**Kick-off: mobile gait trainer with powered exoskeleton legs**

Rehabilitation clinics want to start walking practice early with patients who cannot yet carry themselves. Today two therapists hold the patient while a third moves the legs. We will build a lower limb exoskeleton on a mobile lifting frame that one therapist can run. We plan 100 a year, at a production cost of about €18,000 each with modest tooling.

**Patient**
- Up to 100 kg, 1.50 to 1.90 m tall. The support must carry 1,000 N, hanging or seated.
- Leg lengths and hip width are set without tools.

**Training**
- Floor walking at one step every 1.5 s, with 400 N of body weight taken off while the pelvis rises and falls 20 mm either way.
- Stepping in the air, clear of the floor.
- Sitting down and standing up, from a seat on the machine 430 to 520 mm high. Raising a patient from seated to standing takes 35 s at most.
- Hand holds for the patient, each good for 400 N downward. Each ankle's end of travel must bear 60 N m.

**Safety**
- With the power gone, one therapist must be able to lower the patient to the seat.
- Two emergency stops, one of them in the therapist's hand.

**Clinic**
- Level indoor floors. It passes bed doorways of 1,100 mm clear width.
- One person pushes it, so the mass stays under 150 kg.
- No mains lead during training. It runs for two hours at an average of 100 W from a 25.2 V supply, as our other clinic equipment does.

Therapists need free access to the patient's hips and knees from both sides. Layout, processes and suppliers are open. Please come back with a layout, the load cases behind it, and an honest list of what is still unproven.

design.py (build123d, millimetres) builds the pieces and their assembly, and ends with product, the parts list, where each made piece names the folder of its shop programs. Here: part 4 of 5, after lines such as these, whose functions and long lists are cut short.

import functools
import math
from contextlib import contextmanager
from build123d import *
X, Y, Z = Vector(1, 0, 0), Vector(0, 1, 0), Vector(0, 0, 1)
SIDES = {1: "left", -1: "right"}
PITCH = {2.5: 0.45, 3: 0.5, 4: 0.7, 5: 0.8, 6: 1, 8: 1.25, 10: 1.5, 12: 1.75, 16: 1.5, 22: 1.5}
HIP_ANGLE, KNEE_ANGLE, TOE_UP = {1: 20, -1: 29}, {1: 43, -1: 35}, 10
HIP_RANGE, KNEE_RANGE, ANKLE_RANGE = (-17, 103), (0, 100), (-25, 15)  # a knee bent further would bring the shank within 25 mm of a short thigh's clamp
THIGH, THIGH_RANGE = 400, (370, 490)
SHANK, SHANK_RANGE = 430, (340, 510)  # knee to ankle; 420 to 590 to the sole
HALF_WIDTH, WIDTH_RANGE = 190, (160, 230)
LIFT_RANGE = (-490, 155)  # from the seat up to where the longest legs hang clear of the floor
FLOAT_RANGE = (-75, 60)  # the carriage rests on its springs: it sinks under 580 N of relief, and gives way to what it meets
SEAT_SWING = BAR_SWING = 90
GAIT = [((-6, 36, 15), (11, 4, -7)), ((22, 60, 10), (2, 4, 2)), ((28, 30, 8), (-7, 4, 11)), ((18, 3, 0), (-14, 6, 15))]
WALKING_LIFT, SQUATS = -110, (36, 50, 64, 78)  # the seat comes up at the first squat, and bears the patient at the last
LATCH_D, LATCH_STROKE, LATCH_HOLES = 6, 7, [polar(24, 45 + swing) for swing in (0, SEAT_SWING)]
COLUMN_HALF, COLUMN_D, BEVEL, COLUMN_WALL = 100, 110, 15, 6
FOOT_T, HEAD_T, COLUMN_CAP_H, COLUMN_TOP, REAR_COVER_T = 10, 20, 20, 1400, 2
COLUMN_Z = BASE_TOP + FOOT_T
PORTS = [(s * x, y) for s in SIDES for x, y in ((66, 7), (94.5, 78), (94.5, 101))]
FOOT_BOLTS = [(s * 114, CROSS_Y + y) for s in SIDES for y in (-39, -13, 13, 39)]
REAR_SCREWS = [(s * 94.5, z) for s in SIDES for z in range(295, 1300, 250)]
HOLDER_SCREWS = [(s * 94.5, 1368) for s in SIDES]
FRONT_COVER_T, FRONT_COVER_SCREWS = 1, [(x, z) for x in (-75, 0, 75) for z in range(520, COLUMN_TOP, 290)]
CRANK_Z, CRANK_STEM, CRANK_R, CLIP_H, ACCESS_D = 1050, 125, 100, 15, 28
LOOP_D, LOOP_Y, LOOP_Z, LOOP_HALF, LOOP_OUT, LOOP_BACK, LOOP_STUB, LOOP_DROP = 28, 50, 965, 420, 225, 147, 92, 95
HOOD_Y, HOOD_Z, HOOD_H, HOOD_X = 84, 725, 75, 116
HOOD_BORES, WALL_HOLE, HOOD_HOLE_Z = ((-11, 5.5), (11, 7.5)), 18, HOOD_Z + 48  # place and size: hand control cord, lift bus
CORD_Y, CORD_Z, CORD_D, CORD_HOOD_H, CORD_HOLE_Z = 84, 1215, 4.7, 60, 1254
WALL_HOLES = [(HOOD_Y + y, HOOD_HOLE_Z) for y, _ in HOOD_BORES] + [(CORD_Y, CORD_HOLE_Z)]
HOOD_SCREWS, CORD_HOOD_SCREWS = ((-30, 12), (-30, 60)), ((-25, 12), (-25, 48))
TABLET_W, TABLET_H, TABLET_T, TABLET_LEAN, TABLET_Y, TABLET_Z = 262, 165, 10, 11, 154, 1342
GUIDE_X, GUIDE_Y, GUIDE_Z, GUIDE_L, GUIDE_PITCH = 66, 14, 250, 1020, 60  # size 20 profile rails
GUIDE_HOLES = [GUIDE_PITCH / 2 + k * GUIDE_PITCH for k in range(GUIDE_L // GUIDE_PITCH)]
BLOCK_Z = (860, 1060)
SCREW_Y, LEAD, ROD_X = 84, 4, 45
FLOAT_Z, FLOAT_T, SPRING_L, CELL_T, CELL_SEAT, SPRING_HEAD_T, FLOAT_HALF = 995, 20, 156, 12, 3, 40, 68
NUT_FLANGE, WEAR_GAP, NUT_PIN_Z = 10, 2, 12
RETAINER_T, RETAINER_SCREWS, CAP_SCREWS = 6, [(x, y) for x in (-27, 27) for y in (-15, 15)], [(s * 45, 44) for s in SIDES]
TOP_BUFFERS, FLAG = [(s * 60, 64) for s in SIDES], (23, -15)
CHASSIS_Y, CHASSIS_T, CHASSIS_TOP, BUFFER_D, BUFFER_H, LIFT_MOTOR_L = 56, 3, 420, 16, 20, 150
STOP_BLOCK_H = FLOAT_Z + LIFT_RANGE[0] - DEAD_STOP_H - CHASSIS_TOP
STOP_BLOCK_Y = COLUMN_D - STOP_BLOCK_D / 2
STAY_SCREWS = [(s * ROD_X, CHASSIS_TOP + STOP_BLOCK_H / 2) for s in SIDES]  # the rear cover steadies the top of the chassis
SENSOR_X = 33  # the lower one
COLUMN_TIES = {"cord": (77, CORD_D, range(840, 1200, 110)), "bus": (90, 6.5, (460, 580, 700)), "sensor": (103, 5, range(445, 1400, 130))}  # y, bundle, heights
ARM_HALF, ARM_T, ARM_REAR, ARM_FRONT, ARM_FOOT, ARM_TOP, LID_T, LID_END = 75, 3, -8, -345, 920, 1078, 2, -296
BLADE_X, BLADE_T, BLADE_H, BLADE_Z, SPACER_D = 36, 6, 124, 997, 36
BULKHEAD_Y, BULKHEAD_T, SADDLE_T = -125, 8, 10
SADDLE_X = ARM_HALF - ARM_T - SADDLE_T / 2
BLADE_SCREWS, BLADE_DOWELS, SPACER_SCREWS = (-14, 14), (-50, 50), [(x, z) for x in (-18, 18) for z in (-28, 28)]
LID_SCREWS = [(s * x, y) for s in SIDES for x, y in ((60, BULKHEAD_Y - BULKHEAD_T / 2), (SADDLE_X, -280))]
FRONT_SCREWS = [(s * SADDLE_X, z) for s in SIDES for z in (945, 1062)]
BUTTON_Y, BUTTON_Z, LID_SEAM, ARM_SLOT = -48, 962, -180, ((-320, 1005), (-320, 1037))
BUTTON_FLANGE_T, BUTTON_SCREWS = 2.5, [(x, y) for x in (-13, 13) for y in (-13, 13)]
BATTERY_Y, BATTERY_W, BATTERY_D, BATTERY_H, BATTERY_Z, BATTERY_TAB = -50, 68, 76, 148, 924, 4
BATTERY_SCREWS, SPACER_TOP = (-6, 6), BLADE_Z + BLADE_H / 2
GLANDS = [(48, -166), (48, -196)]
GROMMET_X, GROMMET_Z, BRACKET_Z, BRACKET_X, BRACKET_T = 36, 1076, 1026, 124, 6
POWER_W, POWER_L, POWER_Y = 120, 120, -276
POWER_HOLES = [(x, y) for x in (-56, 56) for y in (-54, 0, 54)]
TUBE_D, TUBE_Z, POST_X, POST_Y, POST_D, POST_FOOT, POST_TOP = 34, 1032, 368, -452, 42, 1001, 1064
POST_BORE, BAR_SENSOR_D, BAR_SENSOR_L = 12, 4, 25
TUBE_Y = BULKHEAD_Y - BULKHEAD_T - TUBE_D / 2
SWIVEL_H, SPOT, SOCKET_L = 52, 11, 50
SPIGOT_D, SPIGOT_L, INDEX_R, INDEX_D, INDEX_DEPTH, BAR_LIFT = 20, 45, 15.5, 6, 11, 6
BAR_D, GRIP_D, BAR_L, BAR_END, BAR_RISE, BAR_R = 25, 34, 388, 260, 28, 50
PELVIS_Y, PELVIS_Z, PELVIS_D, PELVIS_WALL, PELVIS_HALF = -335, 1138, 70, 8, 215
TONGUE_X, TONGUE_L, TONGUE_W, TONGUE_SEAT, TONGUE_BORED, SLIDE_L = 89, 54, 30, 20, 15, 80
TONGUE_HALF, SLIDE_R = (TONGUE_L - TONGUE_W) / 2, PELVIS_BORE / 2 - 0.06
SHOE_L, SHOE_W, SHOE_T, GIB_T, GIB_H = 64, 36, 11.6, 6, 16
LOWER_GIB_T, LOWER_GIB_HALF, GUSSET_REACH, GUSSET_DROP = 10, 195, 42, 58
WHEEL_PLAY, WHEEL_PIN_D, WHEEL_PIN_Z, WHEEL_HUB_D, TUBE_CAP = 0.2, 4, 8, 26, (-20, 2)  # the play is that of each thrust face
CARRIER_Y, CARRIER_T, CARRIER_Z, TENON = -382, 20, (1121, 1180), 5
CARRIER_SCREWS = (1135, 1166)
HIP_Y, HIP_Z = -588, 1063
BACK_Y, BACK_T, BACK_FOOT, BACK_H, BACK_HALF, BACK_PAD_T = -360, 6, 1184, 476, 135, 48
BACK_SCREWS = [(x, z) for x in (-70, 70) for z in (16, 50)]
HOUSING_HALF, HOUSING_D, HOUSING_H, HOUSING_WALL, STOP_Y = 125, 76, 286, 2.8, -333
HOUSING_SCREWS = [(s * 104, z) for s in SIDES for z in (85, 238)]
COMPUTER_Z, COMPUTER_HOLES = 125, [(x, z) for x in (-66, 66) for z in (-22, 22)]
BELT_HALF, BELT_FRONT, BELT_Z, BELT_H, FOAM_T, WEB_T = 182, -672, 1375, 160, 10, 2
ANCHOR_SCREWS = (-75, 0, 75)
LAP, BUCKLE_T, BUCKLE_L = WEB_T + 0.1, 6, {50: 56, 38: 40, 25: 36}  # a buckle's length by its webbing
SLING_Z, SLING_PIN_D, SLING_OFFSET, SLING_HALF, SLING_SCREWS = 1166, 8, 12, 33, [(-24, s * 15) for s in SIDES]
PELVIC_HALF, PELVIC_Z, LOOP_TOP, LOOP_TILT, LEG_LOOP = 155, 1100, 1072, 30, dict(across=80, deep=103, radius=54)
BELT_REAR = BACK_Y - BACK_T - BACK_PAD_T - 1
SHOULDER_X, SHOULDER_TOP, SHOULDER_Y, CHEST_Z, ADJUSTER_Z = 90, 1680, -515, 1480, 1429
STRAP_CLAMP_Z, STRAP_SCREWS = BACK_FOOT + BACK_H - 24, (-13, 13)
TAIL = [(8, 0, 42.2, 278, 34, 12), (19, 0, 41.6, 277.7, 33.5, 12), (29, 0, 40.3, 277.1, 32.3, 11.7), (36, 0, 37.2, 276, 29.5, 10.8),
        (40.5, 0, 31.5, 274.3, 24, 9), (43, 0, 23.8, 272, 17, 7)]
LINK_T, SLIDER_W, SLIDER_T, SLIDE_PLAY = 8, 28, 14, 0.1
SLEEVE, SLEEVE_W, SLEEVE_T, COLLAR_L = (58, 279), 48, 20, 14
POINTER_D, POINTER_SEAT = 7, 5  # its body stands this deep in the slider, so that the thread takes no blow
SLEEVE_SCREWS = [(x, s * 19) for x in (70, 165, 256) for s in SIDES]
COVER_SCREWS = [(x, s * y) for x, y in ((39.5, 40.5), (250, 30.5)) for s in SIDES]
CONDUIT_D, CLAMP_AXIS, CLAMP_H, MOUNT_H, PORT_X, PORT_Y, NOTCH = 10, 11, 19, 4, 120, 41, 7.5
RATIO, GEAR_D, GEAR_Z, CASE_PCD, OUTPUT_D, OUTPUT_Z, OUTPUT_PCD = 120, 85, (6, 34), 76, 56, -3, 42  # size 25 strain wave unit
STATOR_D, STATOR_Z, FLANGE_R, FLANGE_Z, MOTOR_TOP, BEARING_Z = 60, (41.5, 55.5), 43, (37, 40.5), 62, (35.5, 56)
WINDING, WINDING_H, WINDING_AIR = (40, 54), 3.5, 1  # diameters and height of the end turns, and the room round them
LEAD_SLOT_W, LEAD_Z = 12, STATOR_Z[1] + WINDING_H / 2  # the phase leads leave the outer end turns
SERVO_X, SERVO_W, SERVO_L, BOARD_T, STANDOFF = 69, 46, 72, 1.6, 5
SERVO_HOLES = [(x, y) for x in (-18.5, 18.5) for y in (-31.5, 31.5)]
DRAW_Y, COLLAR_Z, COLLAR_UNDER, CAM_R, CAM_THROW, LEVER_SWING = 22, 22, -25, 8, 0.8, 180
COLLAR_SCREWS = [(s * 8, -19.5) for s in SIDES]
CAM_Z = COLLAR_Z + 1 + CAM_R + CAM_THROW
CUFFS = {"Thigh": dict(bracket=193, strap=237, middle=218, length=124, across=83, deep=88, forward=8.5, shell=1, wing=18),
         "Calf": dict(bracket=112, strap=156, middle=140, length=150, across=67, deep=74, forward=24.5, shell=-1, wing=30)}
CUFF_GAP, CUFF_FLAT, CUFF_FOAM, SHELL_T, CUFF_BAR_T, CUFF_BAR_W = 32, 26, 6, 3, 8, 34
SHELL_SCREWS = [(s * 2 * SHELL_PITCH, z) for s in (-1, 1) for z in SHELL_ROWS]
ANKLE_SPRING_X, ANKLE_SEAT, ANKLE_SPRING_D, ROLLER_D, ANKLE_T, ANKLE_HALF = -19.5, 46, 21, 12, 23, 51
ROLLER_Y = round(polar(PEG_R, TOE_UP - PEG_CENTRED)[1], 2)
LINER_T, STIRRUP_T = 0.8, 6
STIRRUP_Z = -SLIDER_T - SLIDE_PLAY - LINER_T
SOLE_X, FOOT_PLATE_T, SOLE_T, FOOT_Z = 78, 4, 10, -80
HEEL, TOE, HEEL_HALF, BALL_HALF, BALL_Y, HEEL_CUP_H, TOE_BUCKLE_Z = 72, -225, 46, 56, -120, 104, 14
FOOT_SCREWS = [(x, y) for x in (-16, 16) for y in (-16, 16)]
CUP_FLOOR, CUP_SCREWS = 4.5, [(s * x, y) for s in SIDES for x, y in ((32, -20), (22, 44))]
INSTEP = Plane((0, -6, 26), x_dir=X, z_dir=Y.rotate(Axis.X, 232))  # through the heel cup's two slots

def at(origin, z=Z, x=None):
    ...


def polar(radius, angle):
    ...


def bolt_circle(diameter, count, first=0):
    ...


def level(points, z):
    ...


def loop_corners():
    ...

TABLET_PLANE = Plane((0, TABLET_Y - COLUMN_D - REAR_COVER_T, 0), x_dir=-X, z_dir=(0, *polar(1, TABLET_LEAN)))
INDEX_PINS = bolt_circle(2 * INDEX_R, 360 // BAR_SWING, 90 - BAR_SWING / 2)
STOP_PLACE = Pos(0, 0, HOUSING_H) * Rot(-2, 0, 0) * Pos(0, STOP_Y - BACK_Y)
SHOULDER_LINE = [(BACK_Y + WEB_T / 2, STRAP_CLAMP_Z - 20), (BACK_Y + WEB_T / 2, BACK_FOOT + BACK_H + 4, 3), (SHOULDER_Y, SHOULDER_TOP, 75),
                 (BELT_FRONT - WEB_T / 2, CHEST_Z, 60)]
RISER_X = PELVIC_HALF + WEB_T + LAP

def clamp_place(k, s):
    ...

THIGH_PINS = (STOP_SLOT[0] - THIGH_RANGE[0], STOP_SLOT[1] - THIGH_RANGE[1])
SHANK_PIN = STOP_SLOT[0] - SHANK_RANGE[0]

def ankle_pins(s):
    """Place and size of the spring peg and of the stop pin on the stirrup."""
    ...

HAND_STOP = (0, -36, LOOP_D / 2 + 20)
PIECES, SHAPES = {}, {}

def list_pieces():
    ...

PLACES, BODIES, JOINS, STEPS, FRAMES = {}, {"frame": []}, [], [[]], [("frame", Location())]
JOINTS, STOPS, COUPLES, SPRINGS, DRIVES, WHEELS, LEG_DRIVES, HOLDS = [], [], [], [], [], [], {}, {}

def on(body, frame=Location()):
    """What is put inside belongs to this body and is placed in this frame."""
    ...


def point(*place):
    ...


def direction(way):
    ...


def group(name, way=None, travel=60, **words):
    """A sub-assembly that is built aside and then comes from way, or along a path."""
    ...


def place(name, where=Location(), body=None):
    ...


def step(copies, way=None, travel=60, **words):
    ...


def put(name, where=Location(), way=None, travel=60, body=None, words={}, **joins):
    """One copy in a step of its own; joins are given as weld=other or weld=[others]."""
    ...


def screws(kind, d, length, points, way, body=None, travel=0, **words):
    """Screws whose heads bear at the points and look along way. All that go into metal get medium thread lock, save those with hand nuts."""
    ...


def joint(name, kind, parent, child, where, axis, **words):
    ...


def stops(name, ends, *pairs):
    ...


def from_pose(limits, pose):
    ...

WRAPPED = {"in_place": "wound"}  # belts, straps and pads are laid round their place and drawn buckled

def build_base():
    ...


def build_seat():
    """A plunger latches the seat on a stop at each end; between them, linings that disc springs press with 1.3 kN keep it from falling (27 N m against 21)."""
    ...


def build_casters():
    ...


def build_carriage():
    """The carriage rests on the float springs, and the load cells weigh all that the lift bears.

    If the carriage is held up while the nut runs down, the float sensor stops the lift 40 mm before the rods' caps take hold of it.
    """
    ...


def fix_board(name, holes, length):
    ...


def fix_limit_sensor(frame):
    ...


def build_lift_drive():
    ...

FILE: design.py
def build_column():
    top = COLUMN_TOP + HEAD_T
    with group("column", Z, 60):
        column = put("Column", Pos(0, 0, COLUMN_Z))
        put("Front cover", at((0, 0, COLUMN_Z), -Y, X), -Y)
        screws("Button", 3, 6, [(x, -FRONT_COVER_T, z) for x, z in FRONT_COVER_SCREWS], -Y)
        for y, z in WALL_HOLES:
            put("Wall grommet", at((COLUMN_HALF, y, z), -X), X, press=column)
        for s, side in SIDES.items():
            with on("frame", at((s * COLUMN_HALF, LOOP_Y, LOOP_Z), Z * s, X * s)):
                with group(f"{side} loop", X, 40):
                    loop = put("Therapist loop")
                    for e in SIDES:
                        put("Loop plug", at((0, 0, e * LOOP_HALF), X), -X, weld=loop)  # TIG
                screws("Button", 8, 20, [(-COLUMN_WALL, 0, e * LOOP_HALF) for e in SIDES], -X)
        for s in SIDES:
            blocks = [place("Rail block", Pos(s * GUIDE_X, GUIDE_Y, z), "carriage") for z in BLOCK_Z]
            step([place("Profile rail", Pos(s * GUIDE_X, GUIDE_Y, GUIDE_Z)), *blocks], Y, 120)
            holes = [(s * GUIDE_X, GUIDE_Y + 9, GUIDE_Z + z) for z in GUIDE_HOLES]
            hidden = [hole for hole in holes if any(abs(hole[2] - z) < 45 for z in BLOCK_Z)]
            screws("Cap", 5, 16, [hole for hole in holes if hole not in hidden], Y)
            screws("Cap", 5, 16, hidden, Y, aside={block: (0, 0, -2 * GUIDE_PITCH) for block in blocks})
        with on("carriage"):
            build_carriage()
        with group("column head", Z, 80):
            head = put("Column head", Pos(0, 0, COLUMN_TOP))
            step([place("Head buffer", at(spot, -Z)) for spot in level(TOP_BUFFERS, COLUMN_TOP)], -Z)
            fix_limit_sensor(at((FLAG[0], SCREW_Y + FLAG[1], COLUMN_TOP), -Z, X))
        screws("Cap", 6, 35, level(PORTS, top), Z)
        seat = Pos(0, SCREW_Y, top - 15.9)
        outer, _ = step([place("Screw bearing outer ring", seat), place("Screw bearing inner ring", seat, "lead screw")], Z)
        JOINS.append([outer, head, "press"])
        put("Lock nut", Pos(0, SCREW_Y, top), Z, body="lead screw")  # the crank on it lowers the patient without power
        put("Nut pin", at((0, SCREW_Y - 8, top + NUT_PIN_Z), Y), Y, body="lead screw", press="Lead screw-1")
        put("Bearing retainer", Pos(0, SCREW_Y, top), Z)
        screws("Button", 6, 16, [(x, SCREW_Y + y, top + RETAINER_T) for x, y in RETAINER_SCREWS], Z)
        cap = put("Column cap", Pos(0, 0, top), Z)
        screws("Cap", 4, 20, level(CAP_SCREWS, top + COLUMN_CAP_H - 7), Z)
        put("Access plug", Pos(0, SCREW_Y, top + COLUMN_CAP_H), Z, snap=cap)
        build_lift_drive()
        for name, (y, bundle, heights) in COLUMN_TIES.items():
            for k, z in enumerate(heights, 1):
                fix_tie(f"{name} tie {k}", "Column-1", (COLUMN_HALF - COLUMN_WALL - 5, y, z), -X, Z, bundle, path=[(-6, 0, 0), (0, 70, 0)])
    screws("Cap", 10, 25, level(FOOT_BOLTS, COLUMN_Z), Z)
    for name, y, z, spots in (("Cable hood", HOOD_Y, HOOD_Z, HOOD_SCREWS), ("Cord hood", CORD_Y, CORD_Z, CORD_HOOD_SCREWS)):
        with on("frame", at((COLUMN_HALF, y, z), X, Y)):
            put(name, way=Z)
            screws("Cap", 4, 20, level(spots, 14.5), Z)
    axis = (0, SCREW_Y, FLOAT_Z)
    joint("lift", "slide", "frame", "lift nut", axis, Z, range=LIFT_RANGE)
    joint("float", "slide", "lift nut", "carriage", axis, Z, range=FLOAT_RANGE)
    joint("lead screw", "hinge", "frame", "lead screw", (0, SCREW_Y, top - 8), Z)
    stops("lift", LIFT_RANGE, ["Float plate-1", "Dead stop-1"], ["Rod cap-1", "Bearing retainer-1"])
    stops("float", FLOAT_RANGE, ["Spring seat-1", "Spring guide-1"], ["Spring head-1", "Rod cap-1"])
    COUPLES.append({"follows": "lead screw", "drive": "lift", "ratio": -360 / LEAD, "between": ["Lead screw-1", "Lead nut-1"], "unit": True})
    DRIVES.append({"joint": "lift", "by": ["Lift motor-1", "Lift motor shaft-1"], "rated": 3000, "peak": 5000, "speed": 20})  # no brake: the screw locks itself


def bar_freed(s):
    """The knob is backed off and the swivel lifted clear of its pins."""
    return {f"{SIDES[s]} knob": 360 * BAR_LIFT / PITCH[10], f"{SIDES[s]} handlebar.slide": BAR_LIFT}


def build_handlebar(s, post):
    """Four pins lock the bar forward or aside; one is longer and ends the swing. The knob keeps the swivel down on them.

    The sensor in the post faces the swivel's groove, and sees metal only when the bar is locked aside; else the hip stops at 80 degrees, 25 mm and more from the grip.
    """
    name, screw = f"{SIDES[s]} handlebar", f"{SIDES[s]} knob"
    with on(name, Pos(s * POST_X, POST_Y, POST_TOP)):
        pins = [put("Index pin" if k else "Swing stop pin", Pos(*spot, -INDEX_DEPTH), Z, body="carriage", press=post)
                for k, spot in enumerate(INDEX_PINS[:2][::-s] + INDEX_PINS[2:])]
        with group(name, Z, 60):
            along = at((0, 0, SWIVEL_H / 2), -Y, (-s * math.cos(math.radians(BAR_RISE)), 0, math.sin(math.radians(BAR_RISE))))
            swivel = put("Handle swivel")
            socket = put("Bar socket", along * Pos(0, 0, SPOT), -Y, weld=swivel)  # TIG
            bar = put("Handlebar", along, -Y, 80, weld=socket)
            put("Grip", along, words={"along": bar}, glue=bar)
            put("Bar plug", along * at((BAR_END, 0, BAR_L), X), along.x_axis.direction, press=bar)
        knob = put("Clamp knob", Pos(0, 0, SWIVEL_H), Z, body=screw)
        joint(screw, "screw", "carriage", screw, (0, 0, SPIGOT_L - 10), Z, pitch=PITCH[10], range=[0, 16 * 360], comes_out=True)
        joint(name, "turn-slide", "carriage", name, (0, 0, SPIGOT_L / 2), Z, range={"slide": [0, BAR_LIFT], "turn": sorted((0, s * BAR_SWING))},
              after=bar_freed(s), holds_by=[swivel, pins[2]])
        stops(screw, (0,), [knob, swivel])
        stops(f"{name}.slide", (0, BAR_LIFT), [swivel, post], [swivel, knob])
        stops(f"{name}.turn", (0, s * BAR_SWING), [swivel, pins[0]])

def build_arm():
    with group("arm", -Y, 140):
        left = put("Left arm wall", Pos(0, 0, ARM_FOOT))  # MIG welded in a jig
        walls = {1: left, -1: put("Right arm wall", Pos(0, 0, ARM_FOOT), -X, weld=left)}
        bulkhead = put("Bulkhead", at((0, BULKHEAD_Y, BLADE_Z), -Y, X), Z, 170, weld=walls.values())
        saddles = [put("Saddle", at((s * SADDLE_X - SADDLE_T / 2, PELVIS_Y, PELVIS_Z), X, Y), Z, 170, weld=walls[s]) for s in SIDES]
        for s in SIDES:
            tube = put("Handle tube", at((0, TUBE_Y, TUBE_Z), Z * s, X * s), X * s, 70, weld=[walls[s], bulkhead])
            put("Handle post", Pos(s * POST_X, POST_Y, POST_FOOT), -Y, weld=tube)
        cross = put("Cross tube", at((0, PELVIS_Y, PELVIS_Z), X, Y), Z, weld=saddles)
        bars = PELVIS_Y - math.sqrt(PELVIS_D ** 2 - SHOE_W ** 2) / 2 - GIB_H / 2  # both are set against a gauge bar, and the wedge to the tube is welded full
        put("Lower guide bar", at((0, bars, PELVIS_Z - (SHOE_W + LOWER_GIB_T) / 2), X, Y), -Y, weld=[cross, *saddles])
        put("Guide bar", at((0, bars, PELVIS_Z + (SHOE_W + GIB_T) / 2), X, Y), -Y, weld=cross)
        put("Back bracket", at((0, BACK_Y + BULKHEAD_T, BACK_FOOT), -Y, X), Z, weld=cross)
        fix_tie("button tie", walls[-1], (-62, -150, ARM_FOOT + ARM_T), Z, Y, 3, path=[(0, 0, 6), (30, 0, 0), (0, -240, 0)])
        for k, s in enumerate(SIDES, 1):
            with on("carriage", Pos(s * POST_X, POST_Y, 0)):
                put("Bar sensor", Pos(0, INDEX_R, POST_TOP - 0.3 - BAR_SENSOR_L), Z, glue=f"Handle post-{k}")
                put("Post cap", Pos(0, 0, POST_FOOT), -Z)
                for e in SIDES:
                    screws("Button", 4, 20, [(e * POST_D / 2, 0, TUBE_Z)], X * e)
        put("Arm pad", at((0, POWER_Y + 12, ARM_FOOT), -Z, X), -Z, glue=left)
        with on("carriage", at((-ARM_HALF, BUTTON_Y, BUTTON_Z), -X, -Y)):
            put("Button flange", way=Z)
            screws("Button", 3, 8, level(BUTTON_SCREWS, BUTTON_FLANGE_T), Z)
            put("Power button", Pos(0, 0, BUTTON_FLANGE_T), Z)
        put("Panel nut", at((ARM_T - ARM_HALF, BUTTON_Y, BUTTON_Z), X), words={"path": [(20, 0, 0), (0, 0, 150)]})
        step([place(name, at((*p, ARM_FOOT), -Z)) for name, p in zip(("Cord gland", "Bus gland"), GLANDS)], -Z)
        step([place("Gland nut", Pos(*p, ARM_FOOT + ARM_T)) for p in GLANDS], path=[(0, 0, 40), (0, -220, 0)])
    screws("Cap", 10, 25, [(x, BULKHEAD_Y - BULKHEAD_T, BLADE_Z + z) for x, z in SPACER_SCREWS], -Y)
    put("Battery", Pos(0, BATTERY_Y, BATTERY_Z), Z, 170)
    screws("Button", 5, 12, [(x, BULKHEAD_Y + SPACER_D / 2, SPACER_TOP + BATTERY_TAB) for x in BATTERY_SCREWS], Z)
    with on("carriage", Pos(0, POWER_Y, ARM_FOOT + ARM_T)):
        fix_board("Power board", POWER_HOLES, 10)
    with on("carriage", at((0, ARM_FRONT, 0), -Y, X)):
        front = put("Arm front", Pos(0, ARM_FOOT), Z)
        screws("Button", 4, 8, level(FRONT_SCREWS, ARM_T), Z)
        put("Cable bracket", Pos(0, BRACKET_Z, ARM_T), Z)
        screws("Cap", 3, 10, [(s * 45, BRACKET_Z, ARM_T + BRACKET_T) for s in SIDES], Z)
        for s in SIDES:
            put("Grommet", at((s * GROMMET_X, GROMMET_Z, ARM_T), -Z), Z, press=front)
            fix_cable_clamp(Pos(s * BRACKET_X, BRACKET_Z, ARM_T + BRACKET_T) * Rot(0, 0, 180))
    fix_tie("arm tie", front, (0, ARM_FRONT, 1070), Y, Z, 5)


def fix_cable_clamp(where):
    clamp = put("Cable clamp", where, Z)
    with on(FRAMES[-1][0], FRAMES[-1][1] * where):
        HOLDS[clamp] = {"by": clamp, "at": point(0, 6, CLAMP_AXIS), "along": direction(Y)}
    screws("Button", 3, 25, [(where * Pos(s * 10, 0, CLAMP_H)).position for s in SIDES], Z)
    return clamp


def fix_tie(name, base, spot, facing, along, bundle, **words):
    """A mount stuck to the base, for a tie round a bundle of that diameter."""
    mount = put("Tie mount", at(spot, facing, along), None if words else facing, 12, words=words, glue=base)
    HOLDS[name] = {"tie": mount, "at": point(*(Vector(spot) + facing * (MOUNT_H + bundle / 2))), "along": direction(along)}


def link_frame(s):
    return at((s * (HALF_WIDTH + SLIDER_T + 1), HIP_Y, HIP_Z), X * s, -Z)


def build_hip_arm(s):
    side = SIDES[s]
    body, wheel, width = f"{side} hip arm", f"{side} hand wheel", f"{side} width"
    with on(body, at((0, PELVIS_Y, PELVIS_Z), X * s, -Y)):
        with group(f"{side} width slide", Z, 180):
            slide = put("Width slide", Pos(0, 0, TONGUE_X))
            nut = put("Width nut", Pos(0, 0, TONGUE_X + 28), Z, glue=slide)  # retaining compound
        screw = put("Width screw", Pos(0, 0, PELVIS_HALF + TUBE_CAP[0] - WHEEL_PLAY) * Rot(0, 0, 180), Z, 150, wheel)
        put("Tube cap", Pos(0, 0, PELVIS_HALF), Z, body="carriage")
        for e in SIDES:
            screws("Button", 4, 20, [(0, e * PELVIS_D / 2, PELVIS_HALF - 10)], Y * e, "carriage")
        hub = PELVIS_HALF + TUBE_CAP[1] + WHEEL_PLAY
        handle = put("Hand wheel", Pos(0, 0, hub) * Rot(0, 0, 180), Z, body=wheel)
        put("Wheel pin", at((-WHEEL_HUB_D / 2, 0, hub + WHEEL_PIN_Z), X), -X, body=wheel, press=[screw, handle])  # shears at 11 kN; widening asks 1.5
        travel = from_pose(WIDTH_RANGE, HALF_WIDTH)
        joint(wheel, "hinge", "carriage", wheel, (0, 0, PELVIS_HALF), Z, range=[-360 * t / PITCH[12] for t in reversed(travel)])
        joint(width, "slide", "carriage", body, (0, 0, TONGUE_X), Z, range=travel)
        COUPLES.append({"follows": width, "drive": wheel, "ratio": -PITCH[12] / 360, "between": [nut, screw]})
    with on(body, at((s * TONGUE_X, CARRIER_Y, PELVIS_Z), -Y, X)):
        with group(f"{side} hip carrier", Z, 60):
            carrier = put(f"{side.title()} hip carrier")
            put("Tongue shoe", Pos(0, 0, -SHOE_T), -Z, press=carrier)
        screws("Cap", 10, 45, [(e * TONGUE_HALF, 0, CARRIER_T - TONGUE_BORED) for e in SIDES], Z)
        stops(width, travel, [carrier, "Cross tube-1"])
    with on(body, link_frame(s)):
        put(f"{side.title()} hip arm", way=Z, travel=30)
        screws("Countersunk", 8, 25, [(HIP_Z - z, s * (CARRIER_Y - CARRIER_T / 2 - HIP_Y), -1) for z in CARRIER_SCREWS], Z)


def build_drive(s, name, parent, link, held):
    """One drive with its sleeve and clamp, built on the bench and bolted to the plate of the link above, whose frame is held."""
    rotor_body, lever_body, hip = f"{name} rotor", f"{link} lever", name.endswith("hip")
    with group(name, Z, 40):
        plate = put("Link plate")
        _, output = step([place("Gear case"), place("Gear output", FRAMES[-1][1].inverse() * held, parent)], Z)
        rod = put("Encoder rod", way=Z, body=parent, glue=output)
        put("Output magnet", Pos(0, 0, MOTOR_TOP - 0.5), Z, body=parent, glue=rod)
        with group(rotor_body, Z, 60):  # all pressing is done here, on the shaft's own end; the wave generator then slides into the flexspline
            shaft = put("Rotor shaft", body=rotor_body)
            rotor = put("Rotor", Pos(0, 0, STATOR_Z[0] + 1), Z, body=rotor_body, glue=shaft)
            number = len(PLACES["Rotor"])
            for end, z, way in zip(("Inner", "Outer"), BEARING_Z, (-Z, Z)):
                inner, _ = step([place(f"{end} motor bearing inner ring", Pos(0, 0, z), rotor_body), place(f"{end} motor bearing outer ring", Pos(0, 0, z))], way)
                JOINS.append([inner, shaft, "press"])
            put("Bearing plate", way=-Z, glue=f"Inner motor bearing outer ring-{number}")  # retaining compound
            wave = put("Wave generator", way=-Z, body=rotor_body, press=shaft)
            put("Rotor magnet", Pos(0, 0, MOTOR_TOP - 0.5), Z, body=rotor_body, glue=shaft)
        with group(f"{name} stator", Z, 40):
            housing = put("Motor housing")
            stator = put("Stator", way=-Z, glue=housing)
        screws("Cap", 4, 40, level(bolt_circle(CASE_PCD, 8, 22.5), FLANGE_Z[1]), Z)
        encoder = put("Encoder", Pos(0, 0, MOTOR_TOP), Z)
        screws("Button", 3, 6, [(0, e * 14, MOTOR_TOP + 1.5) for e in SIDES], Z)
        with on(link, FRAMES[-1][1] * Pos(SERVO_X, 0, LINK_T)):
            board = fix_board("Servo board", SERVO_HOLES, 12)
        clamps = [fix_cable_clamp(clamp_place(k, s)) for k in range(1 + hip)]
        if hip:
            fix_tie(f"{link} tie", plate, (152, s * 12, LINK_T), Z, X, 6)
        put("Link sleeve", way=-Z)
        screws("Cap", 4, 20, level(SLEEVE_SCREWS, 7 - SLEEVE_T), -Z)
        with on(link, FRAMES[-1][1] * at((SLEEVE[1] + COLLAR_L / 2, 0, 0), X * s, Y * s)):
            collar = put("Clamp collar", way=Z * s)
            screws("Button", 4, 25, level(COLLAR_SCREWS, s * COLLAR_L / 2), Z * s)
            put("Cam washer", at((DRAW_Y, COLLAR_Z, 0), Y, X), Y, glue=collar)  # its saddle keeps the lever in line
            put("Cam lever", Pos(DRAW_Y, CAM_Z), Y, body=lever_body)
            put("Cam barrel", Pos(DRAW_Y, CAM_Z), Z * s)
            put("Draw bolt", at((DRAW_Y, COLLAR_UNDER, 0), -Y), -Y, 70)  # turned in until 120 N shut the lever: it pulls 2.6 kN, and the slide holds 1.4 kN
            joint(lever_body, "hinge", link, lever_body, (DRAW_Y, CAM_Z, 0), -Z, range=[0, LEVER_SWING], holds_by=[f"Cam lever-{number}", f"Cam washer-{number}"])
    with on(parent, held):
        screws("Cap", 5, 16, level(bolt_circle(OUTPUT_PCD, 6), 4.5 - SLIDER_T), -Z)
    axis = Z * (-s if hip else s)
    limits = from_pose(HIP_RANGE, HIP_ANGLE[s]) if hip else from_pose(KNEE_RANGE, KNEE_ANGLE[s])
    bar_aside = {**bar_freed(s), f"{SIDES[s]} handlebar.turn": s * BAR_SWING}  # the bar sensor frees the end of the hip's range
    joint(name, "hinge", parent, link, (0, 0, 12), axis, range=limits, **({"after": bar_aside} if hip else {}))
    joint(rotor_body, "hinge", link, rotor_body, (0, 0, STATOR_Z[0]), axis)
    stops(name, limits, [plate, f"{SIDES[s].title()} {'hip arm' if hip else 'thigh slider'}-1"])
    COUPLES.append({"follows": rotor_body, "drive": name, "ratio": RATIO, "between": [wave, output], "unit": True})
    # 0.55 N m x 120 x 0.76; a heavy patient's limp leg asks 42 N m at the end of a long step, and the feet stay on the floor in sitting down
    DRIVES.append({"joint": name, "by": [stator, rotor], "rated": 50, "peak": 100, "speed": 170})
    LEG_DRIVES[name] = dict(frame=FRAMES[-1][1], link=link, side=s, board=board, stator=stator, encoder=encoder, clamps=clamps)
    return plate, collar


def sliding_link(link, child, limits, length, slider, pins, plate, collar):
    name, travel = f"{link} length", from_pose(limits, length)
    joint(name, "slide", link, child, (SLEEVE[1], 0, -SLIDER_T / 2), X, range=travel, after={f"{link} lever": 90}, holds_by=[collar, slider])
    stops(name, travel, *[[pin, plate] for pin in pins])


def strap_on(name, buckle, where, front, **joins):
    """A strap that is threaded through its buckle."""
    seat = where * at((0, -front - WEB_T, 0), -Y, X)
    clasp = put(buckle, seat, seat.z_axis.direction, 20)
    strap = put(name, where, words=WRAPPED, **joins)
    if buckle != "Harness buckle":
        JOINS.append([strap, clasp, "sew"])
    return strap


def build_foot(s):
    """Shank slider, ankle and foot, in the ankle's frame."""
    side, ankle = SIDES[s], FRAMES[-1][1]
    parent, foot = FRAMES[-1][0], f"{side} foot"
    slider = put("Shank slider")
    put("Ankle bush", at((0, 0, ANKLE_T - SLIDER_T - SLIDE_PLAY), -Z), Z, press=slider)
    for e, name in ((-s, "Toe spring"), (s, "Heel spring")):
        near, far = [(ANKLE_SPRING_X, y, ANKLE_SPRING_D / 2 - SLIDER_T) for y in (s * ROLLER_Y + e * ROLLER_D / 2, e * ANKLE_SEAT)]
        SPRINGS.append({"copy": put(name, at(near, Y * e), -Z), "from": [parent, point(*far)], "to": [foot, point(*near)]})
    with on(foot, ankle * Rot(0, 0, -s * TOE_UP)):
        with group(foot, -Z, 40):
            bracket = put(f"{side.title()} stirrup")
            _, pin = [put(name, Pos(*spot, STIRRUP_Z - STIRRUP_T), Z, press=bracket) for name, (spot, _) in zip(("Spring peg", "Ankle stop pin"), ankle_pins(s))]
            put("Ankle liner", at((0, 0, STIRRUP_Z + LINER_T * (s < 0)), Z * s, X), Z)
            put("Peg roller", Pos(*ankle_pins(s)[0][0], STIRRUP_Z + LINER_T), Z)
        put("Ankle pivot", Pos(0, 0, STIRRUP_Z), Z)
        put("Ankle nut", at((0, 0, STIRRUP_Z - STIRRUP_T), -Z), -Z)
        with on(foot, FRAMES[-1][1] * at((SOLE_X, 0, FOOT_Z), -X, Z * s)):
            plate = put("Foot plate", way=Z, travel=130)
            screws("Countersunk", 4, 10, level(FOOT_SCREWS, FOOT_PLATE_T), Z)
            strap_on("Toe strap", "Narrow buckle", at((0, BALL_Y, TOE_BUCKLE_Z), Y * s, -Z), BALL_HALF + 2, glue=plate)
            put("Sole", Pos(0, 0, -SOLE_T) if s > 0 else Rot(0, 180, 0), -Z, glue=plate)
            cup = put("Heel cup", Pos(0, 0, FOOT_PLATE_T), Z, 130)
            screws("Countersunk", 4, 8, level(CUP_SCREWS, FOOT_PLATE_T + CUP_FLOOR), Z)
            strap_on("Ankle strap", "Ankle buckle", at((0, 0, HEEL_CUP_H + 3), Z * s, X * s), HEEL_HALF, glue=cup)  # hook tape
            put("Instep strap", Pos(0, 0, FOOT_PLATE_T) * INSTEP.location, words=WRAPPED)
    limits = from_pose(ANKLE_RANGE, TOE_UP)
    joint(f"{side} ankle", "hinge", parent, foot, (0, 0, -SLIDER_T / 2), Z * -s, range=limits)
    stops(f"{side} ankle", limits, [pin, slider])
    return slider


def build_leg(s):
    side = SIDES[s]
    thigh, knee_link, shank, ankle_link = (f"{side} {name}" for name in ("thigh", "thigh slider", "shank", "shank slider"))
    upper = link_frame(s) * Rot(0, 0, -s * HIP_ANGLE[s])
    knee = upper * Pos(THIGH, 0, 1 - SLIDE_PLAY)
    lower = knee * Rot(0, 0, s * KNEE_ANGLE[s])
    with on(thigh, upper):
        guide = build_drive(s, f"{side} hip", f"{side} hip arm", thigh, link_frame(s))
        with on(knee_link, knee):
            slider = put(f"{side.title()} thigh slider", way=X, travel=220)
            pins = [*screws("Cap", 4, 10, [(THIGH_PINS[0], 0, -1)], Z), put("Pointer", Pos(THIGH_PINS[1], 0, -1 - POINTER_SEAT), Z)]
        sliding_link(thigh, knee_link, THIGH_RANGE, THIGH, slider, pins, *guide)
    with on(shank, lower):
        guide = build_drive(s, f"{side} knee", knee_link, shank, knee)
        number = len(PLACES["Pointer"]) + 1
        sliding_link(shank, ankle_link, SHANK_RANGE, SHANK, f"Shank slider-{number // 2}", [f"Pointer-{number}"], *guide)
        with on(ankle_link, lower * Pos(SHANK, 0, 0)):
            with group(ankle_link, X, 170):
                build_foot(s)
            put("Pointer", Pos(SHANK_PIN, 0, -SLIDE_PLAY - POINTER_SEAT), Z)


def dress_link(s, link):
    """The cover and the cuff of a thigh or shank."""
    with group(f"{link} cover", Z, 75):
        cover = put(f"{SIDES[s].title()} leg cover")
        put("Scale window", Pos(0, 0, TAIL[-1][0] - 1), Z, glue=cover)
        put("Port plug", at((PORT_X, -s * PORT_Y, LINK_T + CLAMP_AXIS), Y * -s), Y * -s, snap=cover)
    screws("Tapping", 2.9, 13, level(COVER_SCREWS, 3), -Z, travel=120)
    name = "Thigh" if link.endswith("thigh") else "Calf"
    cuff = CUFFS[name]
    toward, middle = s * cuff["shell"], Vector(cuff["middle"], -s * cuff["forward"], -CUFF_GAP - cuff["across"])
    around = at(middle, X * -toward, Z)
    put("Cuff bracket", at((cuff["bracket"], middle.Y + toward * (cuff["deep"] + SHELL_T), -SLEEVE_T), X * -toward, Z), -Z, 20)
    screws("Button", 5, 16, [(cuff["bracket"], e * 19, -SLEEVE_T - CUFF_BAR_T) for e in SIDES], -Z)
    spots = [Vector(cuff["bracket"] + z, middle.Y + toward * cuff["deep"], middle.Z + x) for x, z in SHELL_SCREWS]
    with group(f"{link} shell", Y * -toward, 40):
        shell = put(f"{name} shell", at(middle, X, Z * -toward))
        bonded = screws("Countersunk", 4, 20, spots, Y * -toward)
        JOINS.extend([screw, shell, "glue"] for screw in bonded)  # epoxy, so that no screw turns with its nut
    step([place("Hand nut", at(spot + Y * (toward * (SHELL_T + CUFF_BAR_T)), Y * toward)) for spot in spots], Y * toward, 30)
    wrap = put(f"{name} wrap", around, words=WRAPPED, glue=shell)  # hook tape, so that it comes off for washing
    put(f"{name} pad", around, words=WRAPPED, glue=wrap)
    strap_on(f"{name} strap", "Wide buckle", Pos(cuff["strap"] - cuff["middle"], 0) * around, cuff["deep"] + LAP, sew=wrap)


def build_back():
    with on("carriage", at((0, BACK_Y, BACK_FOOT), -Y, X)):
        plate = put("Back plate", way=Z)
        screws("Button", 6, 14, level(BACK_SCREWS, -BULKHEAD_T), -Z)
        put("Computer", at((0, COMPUTER_Z, 0), -Z, X), -Z)
        screws("Button", 4, 8, [(x, COMPUTER_Z + z, -3) for x, z in COMPUTER_HOLES], -Z, travel=60)
        pad = put("Back pad", Pos(0, 0, BACK_T), Z, glue=plate)
        cover = put("Pad cover", Pos(0, 0, BACK_T), Z, glue=pad)
    fix_tie("bracket tie", "Back bracket-1", (0, BACK_Y + BULKHEAD_T, BACK_FOOT + 33), Y, Z, 5)
    fix_tie("stop tie", plate, (84, BACK_Y, BACK_FOOT + COMPUTER_Z), Y, Z, 3.5)
    waist = Pos(0, BELT_REAR, BELT_Z)
    belt = put("Trunk belt", waist, words=WRAPPED, sew=cover)
    put("Belt lining", waist, words=WRAPPED, glue=belt)
    strap_on("Belt strap", "Wide buckle", waist, BELT_REAR - BELT_FRONT, sew=belt)
    put("Belt anchor", at((0, BACK_Y + WEB_T, BELT_Z), Y, X), Y)
    screws("Button", 6, 12, [(x, BACK_Y + WEB_T + 4, BELT_Z) for x in ANCHOR_SCREWS], Y)
    shoulders = []
    for s in SIDES:
        adjuster = at((s * SHOULDER_X, BELT_FRONT, ADJUSTER_Z), -Y, Z)
        tab = put("Buckle tab", adjuster, -Y, sew=belt)
        put("Wide buckle", adjuster * Pos(0, 0, WEB_T), -Y, sew=tab)
        shoulders.append(put("Shoulder strap", at((s * SHOULDER_X, BELT_REAR, BELT_Z), X, Y), words=WRAPPED))
        put("Strap clamp", at((s * SHOULDER_X, BACK_Y + WEB_T, STRAP_CLAMP_Z), Y, X), Y)
        screws("Button", 6, 12, [(s * SHOULDER_X + x, BACK_Y + WEB_T + 4, STRAP_CLAMP_Z) for x in STRAP_SCREWS], Y)
    high, low = (Vector(0, *corner[:2]) for corner in SHOULDER_LINE[2:4])
    outward = X.cross(high - low).normalized()
    chest = at(low + (high - low) * 0.25 + outward * WEB_T / 2, outward, X)
    tab = put("Chest tab", chest, X, 130, sew=shoulders[1])
    put("Narrow buckle", chest * Pos(0, 0, WEB_T), outward, sew=tab)
    put("Chest strap", chest, words=WRAPPED, sew=shoulders[0])


def hang_sling():
    """The harness is put on the seated patient, and then hung on the hip arms by two pins."""
    with on("left hip arm"):
        belt = strap_on("Pelvic belt", "Harness buckle", Pos(0, HIP_Y, PELVIC_Z), LEG_LOOP["deep"])
    for s, side in SIDES.items():
        body = f"{side} hip arm"
        with on(body, at((s * HALF_WIDTH, HIP_Y, SLING_Z), X * -s, Z)):
            anchor = put("Sling anchor", way=Z)
            screws("Countersunk", 6, 16, level(SLING_SCREWS, 8), Z)
        eye = Vector(s * (HALF_WIDTH - SLING_OFFSET), HIP_Y, SLING_Z)
        outward, upward = (way.rotate(Axis.Y, -s * LOOP_TILT) for way in (X * s, Z))
        groin = at(Vector(s * RISER_X, HIP_Y, LOOP_TOP) - upward * 25 - outward * (LEG_LOOP["across"] + WEB_T), upward * -s, -outward)
        with on(body):
            put("Sling pin", at(eye + Y * SLING_HALF, Y), Y, 80, snap=anchor)
            riser = put("Sling riser", at(eye, Y * -s, X * s), words=WRAPPED, sew=belt)
            loop = strap_on("Leg loop", "Harness buckle", groin, LEG_LOOP["deep"], sew=riser)  # box stitch
            put("Loop pad", groin, words=WRAPPED, glue=loop)


def close_covers():
    back = COLUMN_D + REAR_COVER_T
    with on("carriage"):
        step([place(name, Pos(0, 0, ARM_TOP)) for name in ("Arm lid", "Battery lid")], Z)
        screws("Button", 4, 8, level(LID_SCREWS, ARM_TOP + LID_T), Z)
        with group("back housing", Y, 90):
            put("Back housing", Pos(0, BACK_Y, BACK_FOOT))
            with on("carriage", Pos(0, BACK_Y, BACK_FOOT) * STOP_PLACE):
                put("Emergency stop button", way=Z)
                put("Panel nut", at((0, 0, -HOUSING_WALL), -Z), words={"path": [direction(Z * -36), (0, -70, 0)]})
        screws("Button", 4, 8, [(x, BACK_Y + HOUSING_WALL, BACK_FOOT + z) for x, z in HOUSING_SCREWS], Y, travel=110)
    cover = put("Rear cover", at((0, back, COLUMN_Z), -Y, X), Y)
    screws("Button", 4, 8, [(x, back, z) for x, z in REAR_SCREWS + STAY_SCREWS], Y)
    clips = [put("Crank clip", at((x, back, CRANK_Z + z), Y, along), Y, glue=cover) for x, z, along in ((-CRANK_R / 2, 60, Z), (0, CRANK_STEM, X))]
    put("Lowering crank", Pos(-CRANK_R / 2, back + CLIP_H, CRANK_Z), Y, snap=clips)
    put("Tablet holder", Pos(0, back, TABLET_Z), Y)
    screws("Cap", 4, 20, [(x, back + 10, z) for x, z in HOLDER_SCREWS], Y)
    put("Tablet", Pos(0, back, TABLET_Z) * TABLET_PLANE.location, TABLET_PLANE.y_dir, 110, rests="Tablet holder-1")


def hand_control_place():
    high, low = (Vector(corner) + (COLUMN_HALF, LOOP_Y, LOOP_Z) for corner in loop_corners()[1:3])
    behind = Z.cross(low - high).normalized()
    return at(high + (low - high) * 0.62, behind, Z.cross(behind))


def build():
    list_pieces()
    build_base()
    build_seat()
    build_casters()
    build_column()
    with on("frame", hand_control_place()):
        control, _ = step([place("Hand control"), place("Hand stop", Pos(*HAND_STOP))], Z)
        JOINS.append([control, "Therapist loop-1", "snap"])
    with on("carriage"):
        build_arm()
    for s in SIDES:
        build_hip_arm(s)
        build_leg(s)
    for drive in LEG_DRIVES.values():
        with on(drive["link"], drive["frame"]):
            dress_link(drive["side"], drive["link"])
    with on("carriage"):
        build_back()
    hang_sling()
    close_covers()
    for k, s in enumerate(SIDES, 1):
        build_handlebar(s, f"Handle post-{k}")


def copies(name):
    return [where * SHAPES[name] for where in PLACES[name]]


def leg_angles(s, hip, knee, ankle):
    side = SIDES[s]
    return {f"{side} hip": hip - HIP_ANGLE[s], f"{side} knee": knee - KNEE_ANGLE[s], f"{side} ankle": ankle - TOE_UP}


def squat(angle):
    return angle, angle, 0


def leg_reach(hip, knee, ankle):
    """How far the sole's lowest point is below the hip, and the ankle ahead of it."""
    reach, pitch = Vector(polar(THIGH, hip)) + polar(SHANK, hip - knee), hip - knee + ankle
    return reach.X + polar(SOLE_X + SOLE_T, pitch)[0] + max(polar(end, pitch)[1] for end in (HEEL, TOE)), reach.Y


def show():
    moves, legs, footprint = [], {}, leg_reach(*GAIT[-1][0])[1]

    def pose(s, swinging, standing, seconds, sunk=None, parts=2):
        for left in range(parts, 0, -1):
            for e, goal in ((s, swinging), (-s, standing)):
                legs[e] = [round(now + (end - now) / left, 1) for now, end in zip(legs.get(e, goal), goal)]
            drop = max(leg_reach(*leg)[0] for leg in legs.values()) + 4 - HIP_Z
            give = drop - WALKING_LIFT if sunk is None else sunk
            heights = {"lift": round(drop - give), "float": round(give), "roll": round(footprint - leg_reach(*legs[-s])[1])}
            moves.append({"move": {**leg_angles(1, *legs[1]), **leg_angles(-1, *legs[-1]), **heights}, "seconds": seconds / parts, "steady": True})

    pose(1, *GAIT[1], 0.7, parts=1)
    for s, moments in ((1, GAIT[2:]), (-1, GAIT), (1, GAIT[:2])):
        for swinging, standing in moments:
            pose(s, swinging, standing, 0.35)
        if moments[-1] == GAIT[-1]:
            footprint += leg_reach(*swinging)[1] - leg_reach(*standing)[1]
    pose(1, squat(SQUATS[0] / 2), squat(SQUATS[0] / 2), 0.3, parts=4)
    pose(1, squat(SQUATS[0]), squat(SQUATS[0]), 0.3, -70)
    moves += [{"move": move, "seconds": seconds} for move, seconds in (({"seat latch": LATCH_STROKE}, 0.1), ({"seat": SEAT_SWING}, 0.7), ({"seat latch": 0}, 0.1))]
    for angle in (*SQUATS[1:], *SQUATS[-2::-1]):
        pose(1, squat(angle), squat(angle), 0.3, 0 if angle == SQUATS[-1] else -70, 1)
    return moves


# =============================================================== Wiring
# BAT     25.2 V from the battery pack beside the power board, behind the pack's own 30 A fuse
# LOGIC   1.5 A fuse and the power button: computer, bar and float sensors, both stop loops, 3.3 V for the watchdog, the load cells and the hand control's buttons
# DRIVES  behind two 30 A relays in series; each is opened by one contact of either stop button (back housing, hand control) and by the watchdog
#         A third, small relay charges the drives' capacitors through 10 ohm before the second closes
#         LEFT and RIGHT, 15 A fuse each, to the hip's servo board and on to the knee's; LIFT, 15 A fuse, to the servo board in the column
# Each servo board drives one motor and reads its encoder; the lift's also reads two limit sensors (12 V). It stops when the load cells go light.
# The float sensor stops it too, through the watchdog. The computer keeps each heel 25 mm from the stowed seat and the column's front. For every patient
# it takes the link lengths that bring the heel nearest, so that no wrong entry can crush a heel.
# A leg motor takes 8 A in its phases at rated torque and 16 A at peak; its board draws 6.5 A at most from the bus, so peak torque comes at low speed only.
# The lift draws 4 A with a patient and 8 A at its rated force; the computer keeps the sum of all drives under 30 A.
# CAN runs at 250 kbit/s on twisted pairs, ended by the switched resistors of the two knee boards. The tablet has its own cell and talks by Wi-Fi.
LEG_AMPS, PHASE_AMPS, LIFT_AMPS, BATTERY_AMPS = 6.5, 8, 8, 30
ENCODER_NETS = zip("+3V3 GND SCK MISO MOSI CS1 CS2".split(), "red black yellow green blue white grey".split())
ENCODER_WIRES = [(net, f"AWG28 {colour}", 0.05) for net, colour in ENCODER_NETS]
MOTOR_WIRES = [(net, f"AWG16 silicone {colour}", PHASE_AMPS) for net, colour in zip("UVW", ("yellow", "green", "blue"))]
CONDUIT = "conduit 7"


def socket(board, number, **words):
    return {"board": board, "ref": f"J{number}", **words}


def terminal(copy, kind, spot, out, row, **words):
    return {"on": copy, "by": kind, "at": point(*spot), "out": direction(out), "row": direction(row), **words}


def pin_to_pin(wires, first=1, end="b"):
    return [[net, f"a.{first + k}", f"{end}.{k + 1}", *rest] for k, (net, *rest) in enumerate(wires)]


def bus(name, after, rail, amps, first, second, runs, holds={}):
    """Supply and CAN from board to board; first and second are a board with the numbers of its two sockets."""
    ends = {end + plug: socket(board, number, fitted_in_place=True, keyed="each lead reaches only its own socket")
            for end, (board, *numbers) in zip("ab", (first, second)) for plug, number in zip(("", " can"), numbers)}
    wires = pin_to_pin([("GND", "AWG16 silicone black", amps), (rail, "AWG16 silicone red", amps)])
    pair = {**cable("2x0.14 twisted pair flex cable", 2.4, "b can", 1, "CANH CANL", "yellow green"), "from": "a can"}
    return harness(name, after, ends, runs, holds, wires=wires, cables=[pair])


def cable(kind, d, end, first, nets, colours):
    cores = [[net, str(first + k), str(k + 1), colour, 0.02] for k, (net, colour) in enumerate(zip(nets.split(), colours.split()))]
    return {"kind": kind, "d": d, "from": "a", "to": end, "cores": cores}


def harness(name, after, ends, runs, holds={}, **conductors):
    named = [stop for run in runs for stop in (run["via"] if isinstance(run, dict) else run) if isinstance(stop, str)]
    return {"name": name, "after": after, "ends": ends, "holds": {**{n: HOLDS[n] for n in named if n in HOLDS}, **holds}, "runs": runs, **conductors}


def motor_harnesses(name, board, after, leads, lead_way, encoder, encoder_way):
    return [harness(f"{name} motor leads", after, {"a": socket(board, 3, fitted_in_place=True), "b": leads}, [["a", *lead_way, "b"]], wires=pin_to_pin(MOTOR_WIRES)),
            harness(f"{name} encoder lead", after, {"a": socket(board, 4), "b": encoder}, [["a", *encoder_way, "b"]], wires=pin_to_pin(ENCODER_WIRES))]


def leg_harnesses(s):
    side, number, found = SIDES[s], 1 if s > 0 else 2, []
    hip, knee = LEG_DRIVES[f"{side} hip"], LEG_DRIVES[f"{side} knee"]
    for name, drive in (("hip", hip), ("knee", knee)):
        with on(drive["link"], drive["frame"]):
            found += motor_harnesses(f"{side.title()} {name}", drive["board"], drive["clamps"][0],
                                     terminal(drive["stator"], "lead", (WINDING[1] / 2, 0, LEAD_Z), X, Y, pitch=3), [49],
                                     terminal(drive["encoder"], "JST GH 7", (13, 0, MOTOR_TOP + 3.5), X, Y), [70, point(46, -7, 54)])
    grommet = {"by": f"Grommet-{number}", "at": (s * GROMMET_X, ARM_FRONT - 1.5, GROMMET_Z), "along": Y}
    bracket, (inlet, outlet), (knee_inlet,), last = f"Cable clamp-{number}", hip["clamps"], knee["clamps"], f"Pointer-{2 * number}"
    found.append(bus(f"{side.title()} hip bus", last, f"{side.upper()}>+24V", 2 * LEG_AMPS, ("Power board-1", 2 * number, 7 + 2 * number), (hip["board"], number, 5 + number),
                     [["a", 150, "grommet"], ["a can", 165, "grommet"],
                      {"via": ["grommet", 150, (s * 75, -385, 1078), bracket, 580, (s * 160, -300, 925), (s * 215, -410, 850), inlet], "cover": CONDUIT},
                      [inlet, 64, "b"], [inlet, 57, "b can"]], {"grommet": grommet}))
    with on(hip["link"], hip["frame"]):
        tie = f"{side} thigh tie"
        found.append(bus(f"{side.title()} knee bus", last, "+24V", LEG_AMPS, (hip["board"], 3 - number, 8 - number), (knee["board"], number, 5 + number),
                         [["a", 95, tie, 57, outlet], ["a can", 85, tie],
                          {"via": [outlet, 620, point(290, s * 170, 19), point(390, s * 300, 19), knee_inlet], "cover": CONDUIT},
                          [knee_inlet, 64, "b"], [knee_inlet, 57, "b can"]]))
    return found


def tied_way(name):
    """From tie to tie up the column's side wall."""
    heights = COLUMN_TIES[name][2]
    return [stop for k in range(len(heights)) for stop in (heights[k] - heights[k - 1] + 1, f"{name} tie {k + 1}")][1:]


def hanging_loop(k, gland, length):
    """From a gland under the arm, in a loop that lets the arm rise and fall, to the hood; and the hole in the column behind it."""
    hood_y, (x, y) = HOOD_Y + HOOD_BORES[k][0], GLANDS[k]
    holds = {"gland": {"by": gland, "at": (x, y, ARM_FOOT - 12), "along": Z}, "hood": {"by": "Cable hood-1", "at": (HOOD_X, hood_y, HOOD_Z + 5), "along": Z}}
    loop = {"via": ["gland", length, (x + 20, y, 700), (HOOD_X, -40, 585 - 20 * k), "hood"], "cover": "sleeve"}
    return loop, holds, (COLUMN_HALF - 3, hood_y, HOOD_HOLE_Z)

def column_harnesses():
    power, lift, after, foot = "Power board-1", "Servo board-1", "Cable bracket-1", CHASSIS_TOP - CHASSIS_T - LIFT_MOTOR_L
    loop, holds, hole = hanging_loop(1, "Bus gland-1", 770)
    found = [bus("Lift bus", after, "LIFT>+24V", LIFT_AMPS, (power, 3, 10), (lift, 2, 7),
                 [["a", 185, "gland"], ["a can", 195, "gland"], loop, ["hood", 140, hole, *tied_way("bus")[::-1], 145, "b"], ["bus tie 1", 150, "b can"]], holds)]
    with on("frame", hand_control_place()):
        pendant = terminal("Hand control-1", "M8 8", (0, -70, LOOP_D / 2 + 10), -Y, X, fitted_in_place=True)
    loop, holds, hole = hanging_loop(0, "Cord gland-1", 730)
    holds["cord hood"] = {"by": "Cord hood-1", "at": (HOOD_X, CORD_Y, CORD_Z + 5), "along": Z}
    found.append(harness("Hand control cord", after, {"a": socket(power, 12, fitted_in_place=True), "b": pendant},
                         [["a", 120, "gland"], loop,
                          ["hood", 124, hole, *tied_way("cord"), 139, (COLUMN_HALF - 3, CORD_Y, CORD_HOLE_Z), "cord hood", 800, (130, 90, 1100), (160, 150, 905), "b"]], holds,
                         cables=[cable("7x0.14 grey flex cable", CORD_D, "b", 1, "UP DOWN GND LINK1 STOP1 LINK2 STOP2", "white green brown yellow grey pink blue")]))
    found += motor_harnesses("Lift", lift, "Cord hood-1", terminal("Lift motor-1", "lead", (8, SCREW_Y + 10, foot), -Z, X, pitch=3), [94, (30, 100, 254)],
                             terminal("Lift motor-1", "JST GH 7", (-8, SCREW_Y + 8, foot), -Z, X), [176, (20, 100, 243), (50, 100, 285)])
    sensors = {"a": socket(lift, 5, fitted_in_place=True),
               "upper": terminal("Limit sensor-1", "lead", (FLAG[0], SCREW_Y + FLAG[1] + 15, COLUMN_TOP - 9), Y, Z),
               "lower": terminal("Limit sensor-2", "lead", (SENSOR_X + 6, STOP_BLOCK_Y + 12, CHASSIS_TOP + STOP_BLOCK_H + 9), X, Z)}
    tape = {"by": "tape", "on": "Column head-1", "at": (56, 103, COLUMN_TOP - 1.6), "along": X}
    found.append(harness("Limit sensors", "Cord hood-1", sensors, [["a", 130, *tied_way("sensor"), 62, "head tape", 45, "upper"], ["sensor tie 1", 90, "lower"]],
                         {"head tape": tape}, cables=[cable("3x0.14 cable", 3, "upper", 1, "+12V GND UPPER", "brown blue black"),
                                                      cable("3x0.14 cable", 3, "lower", 4, "+12V GND LOWER", "brown blue black")]))
    return found
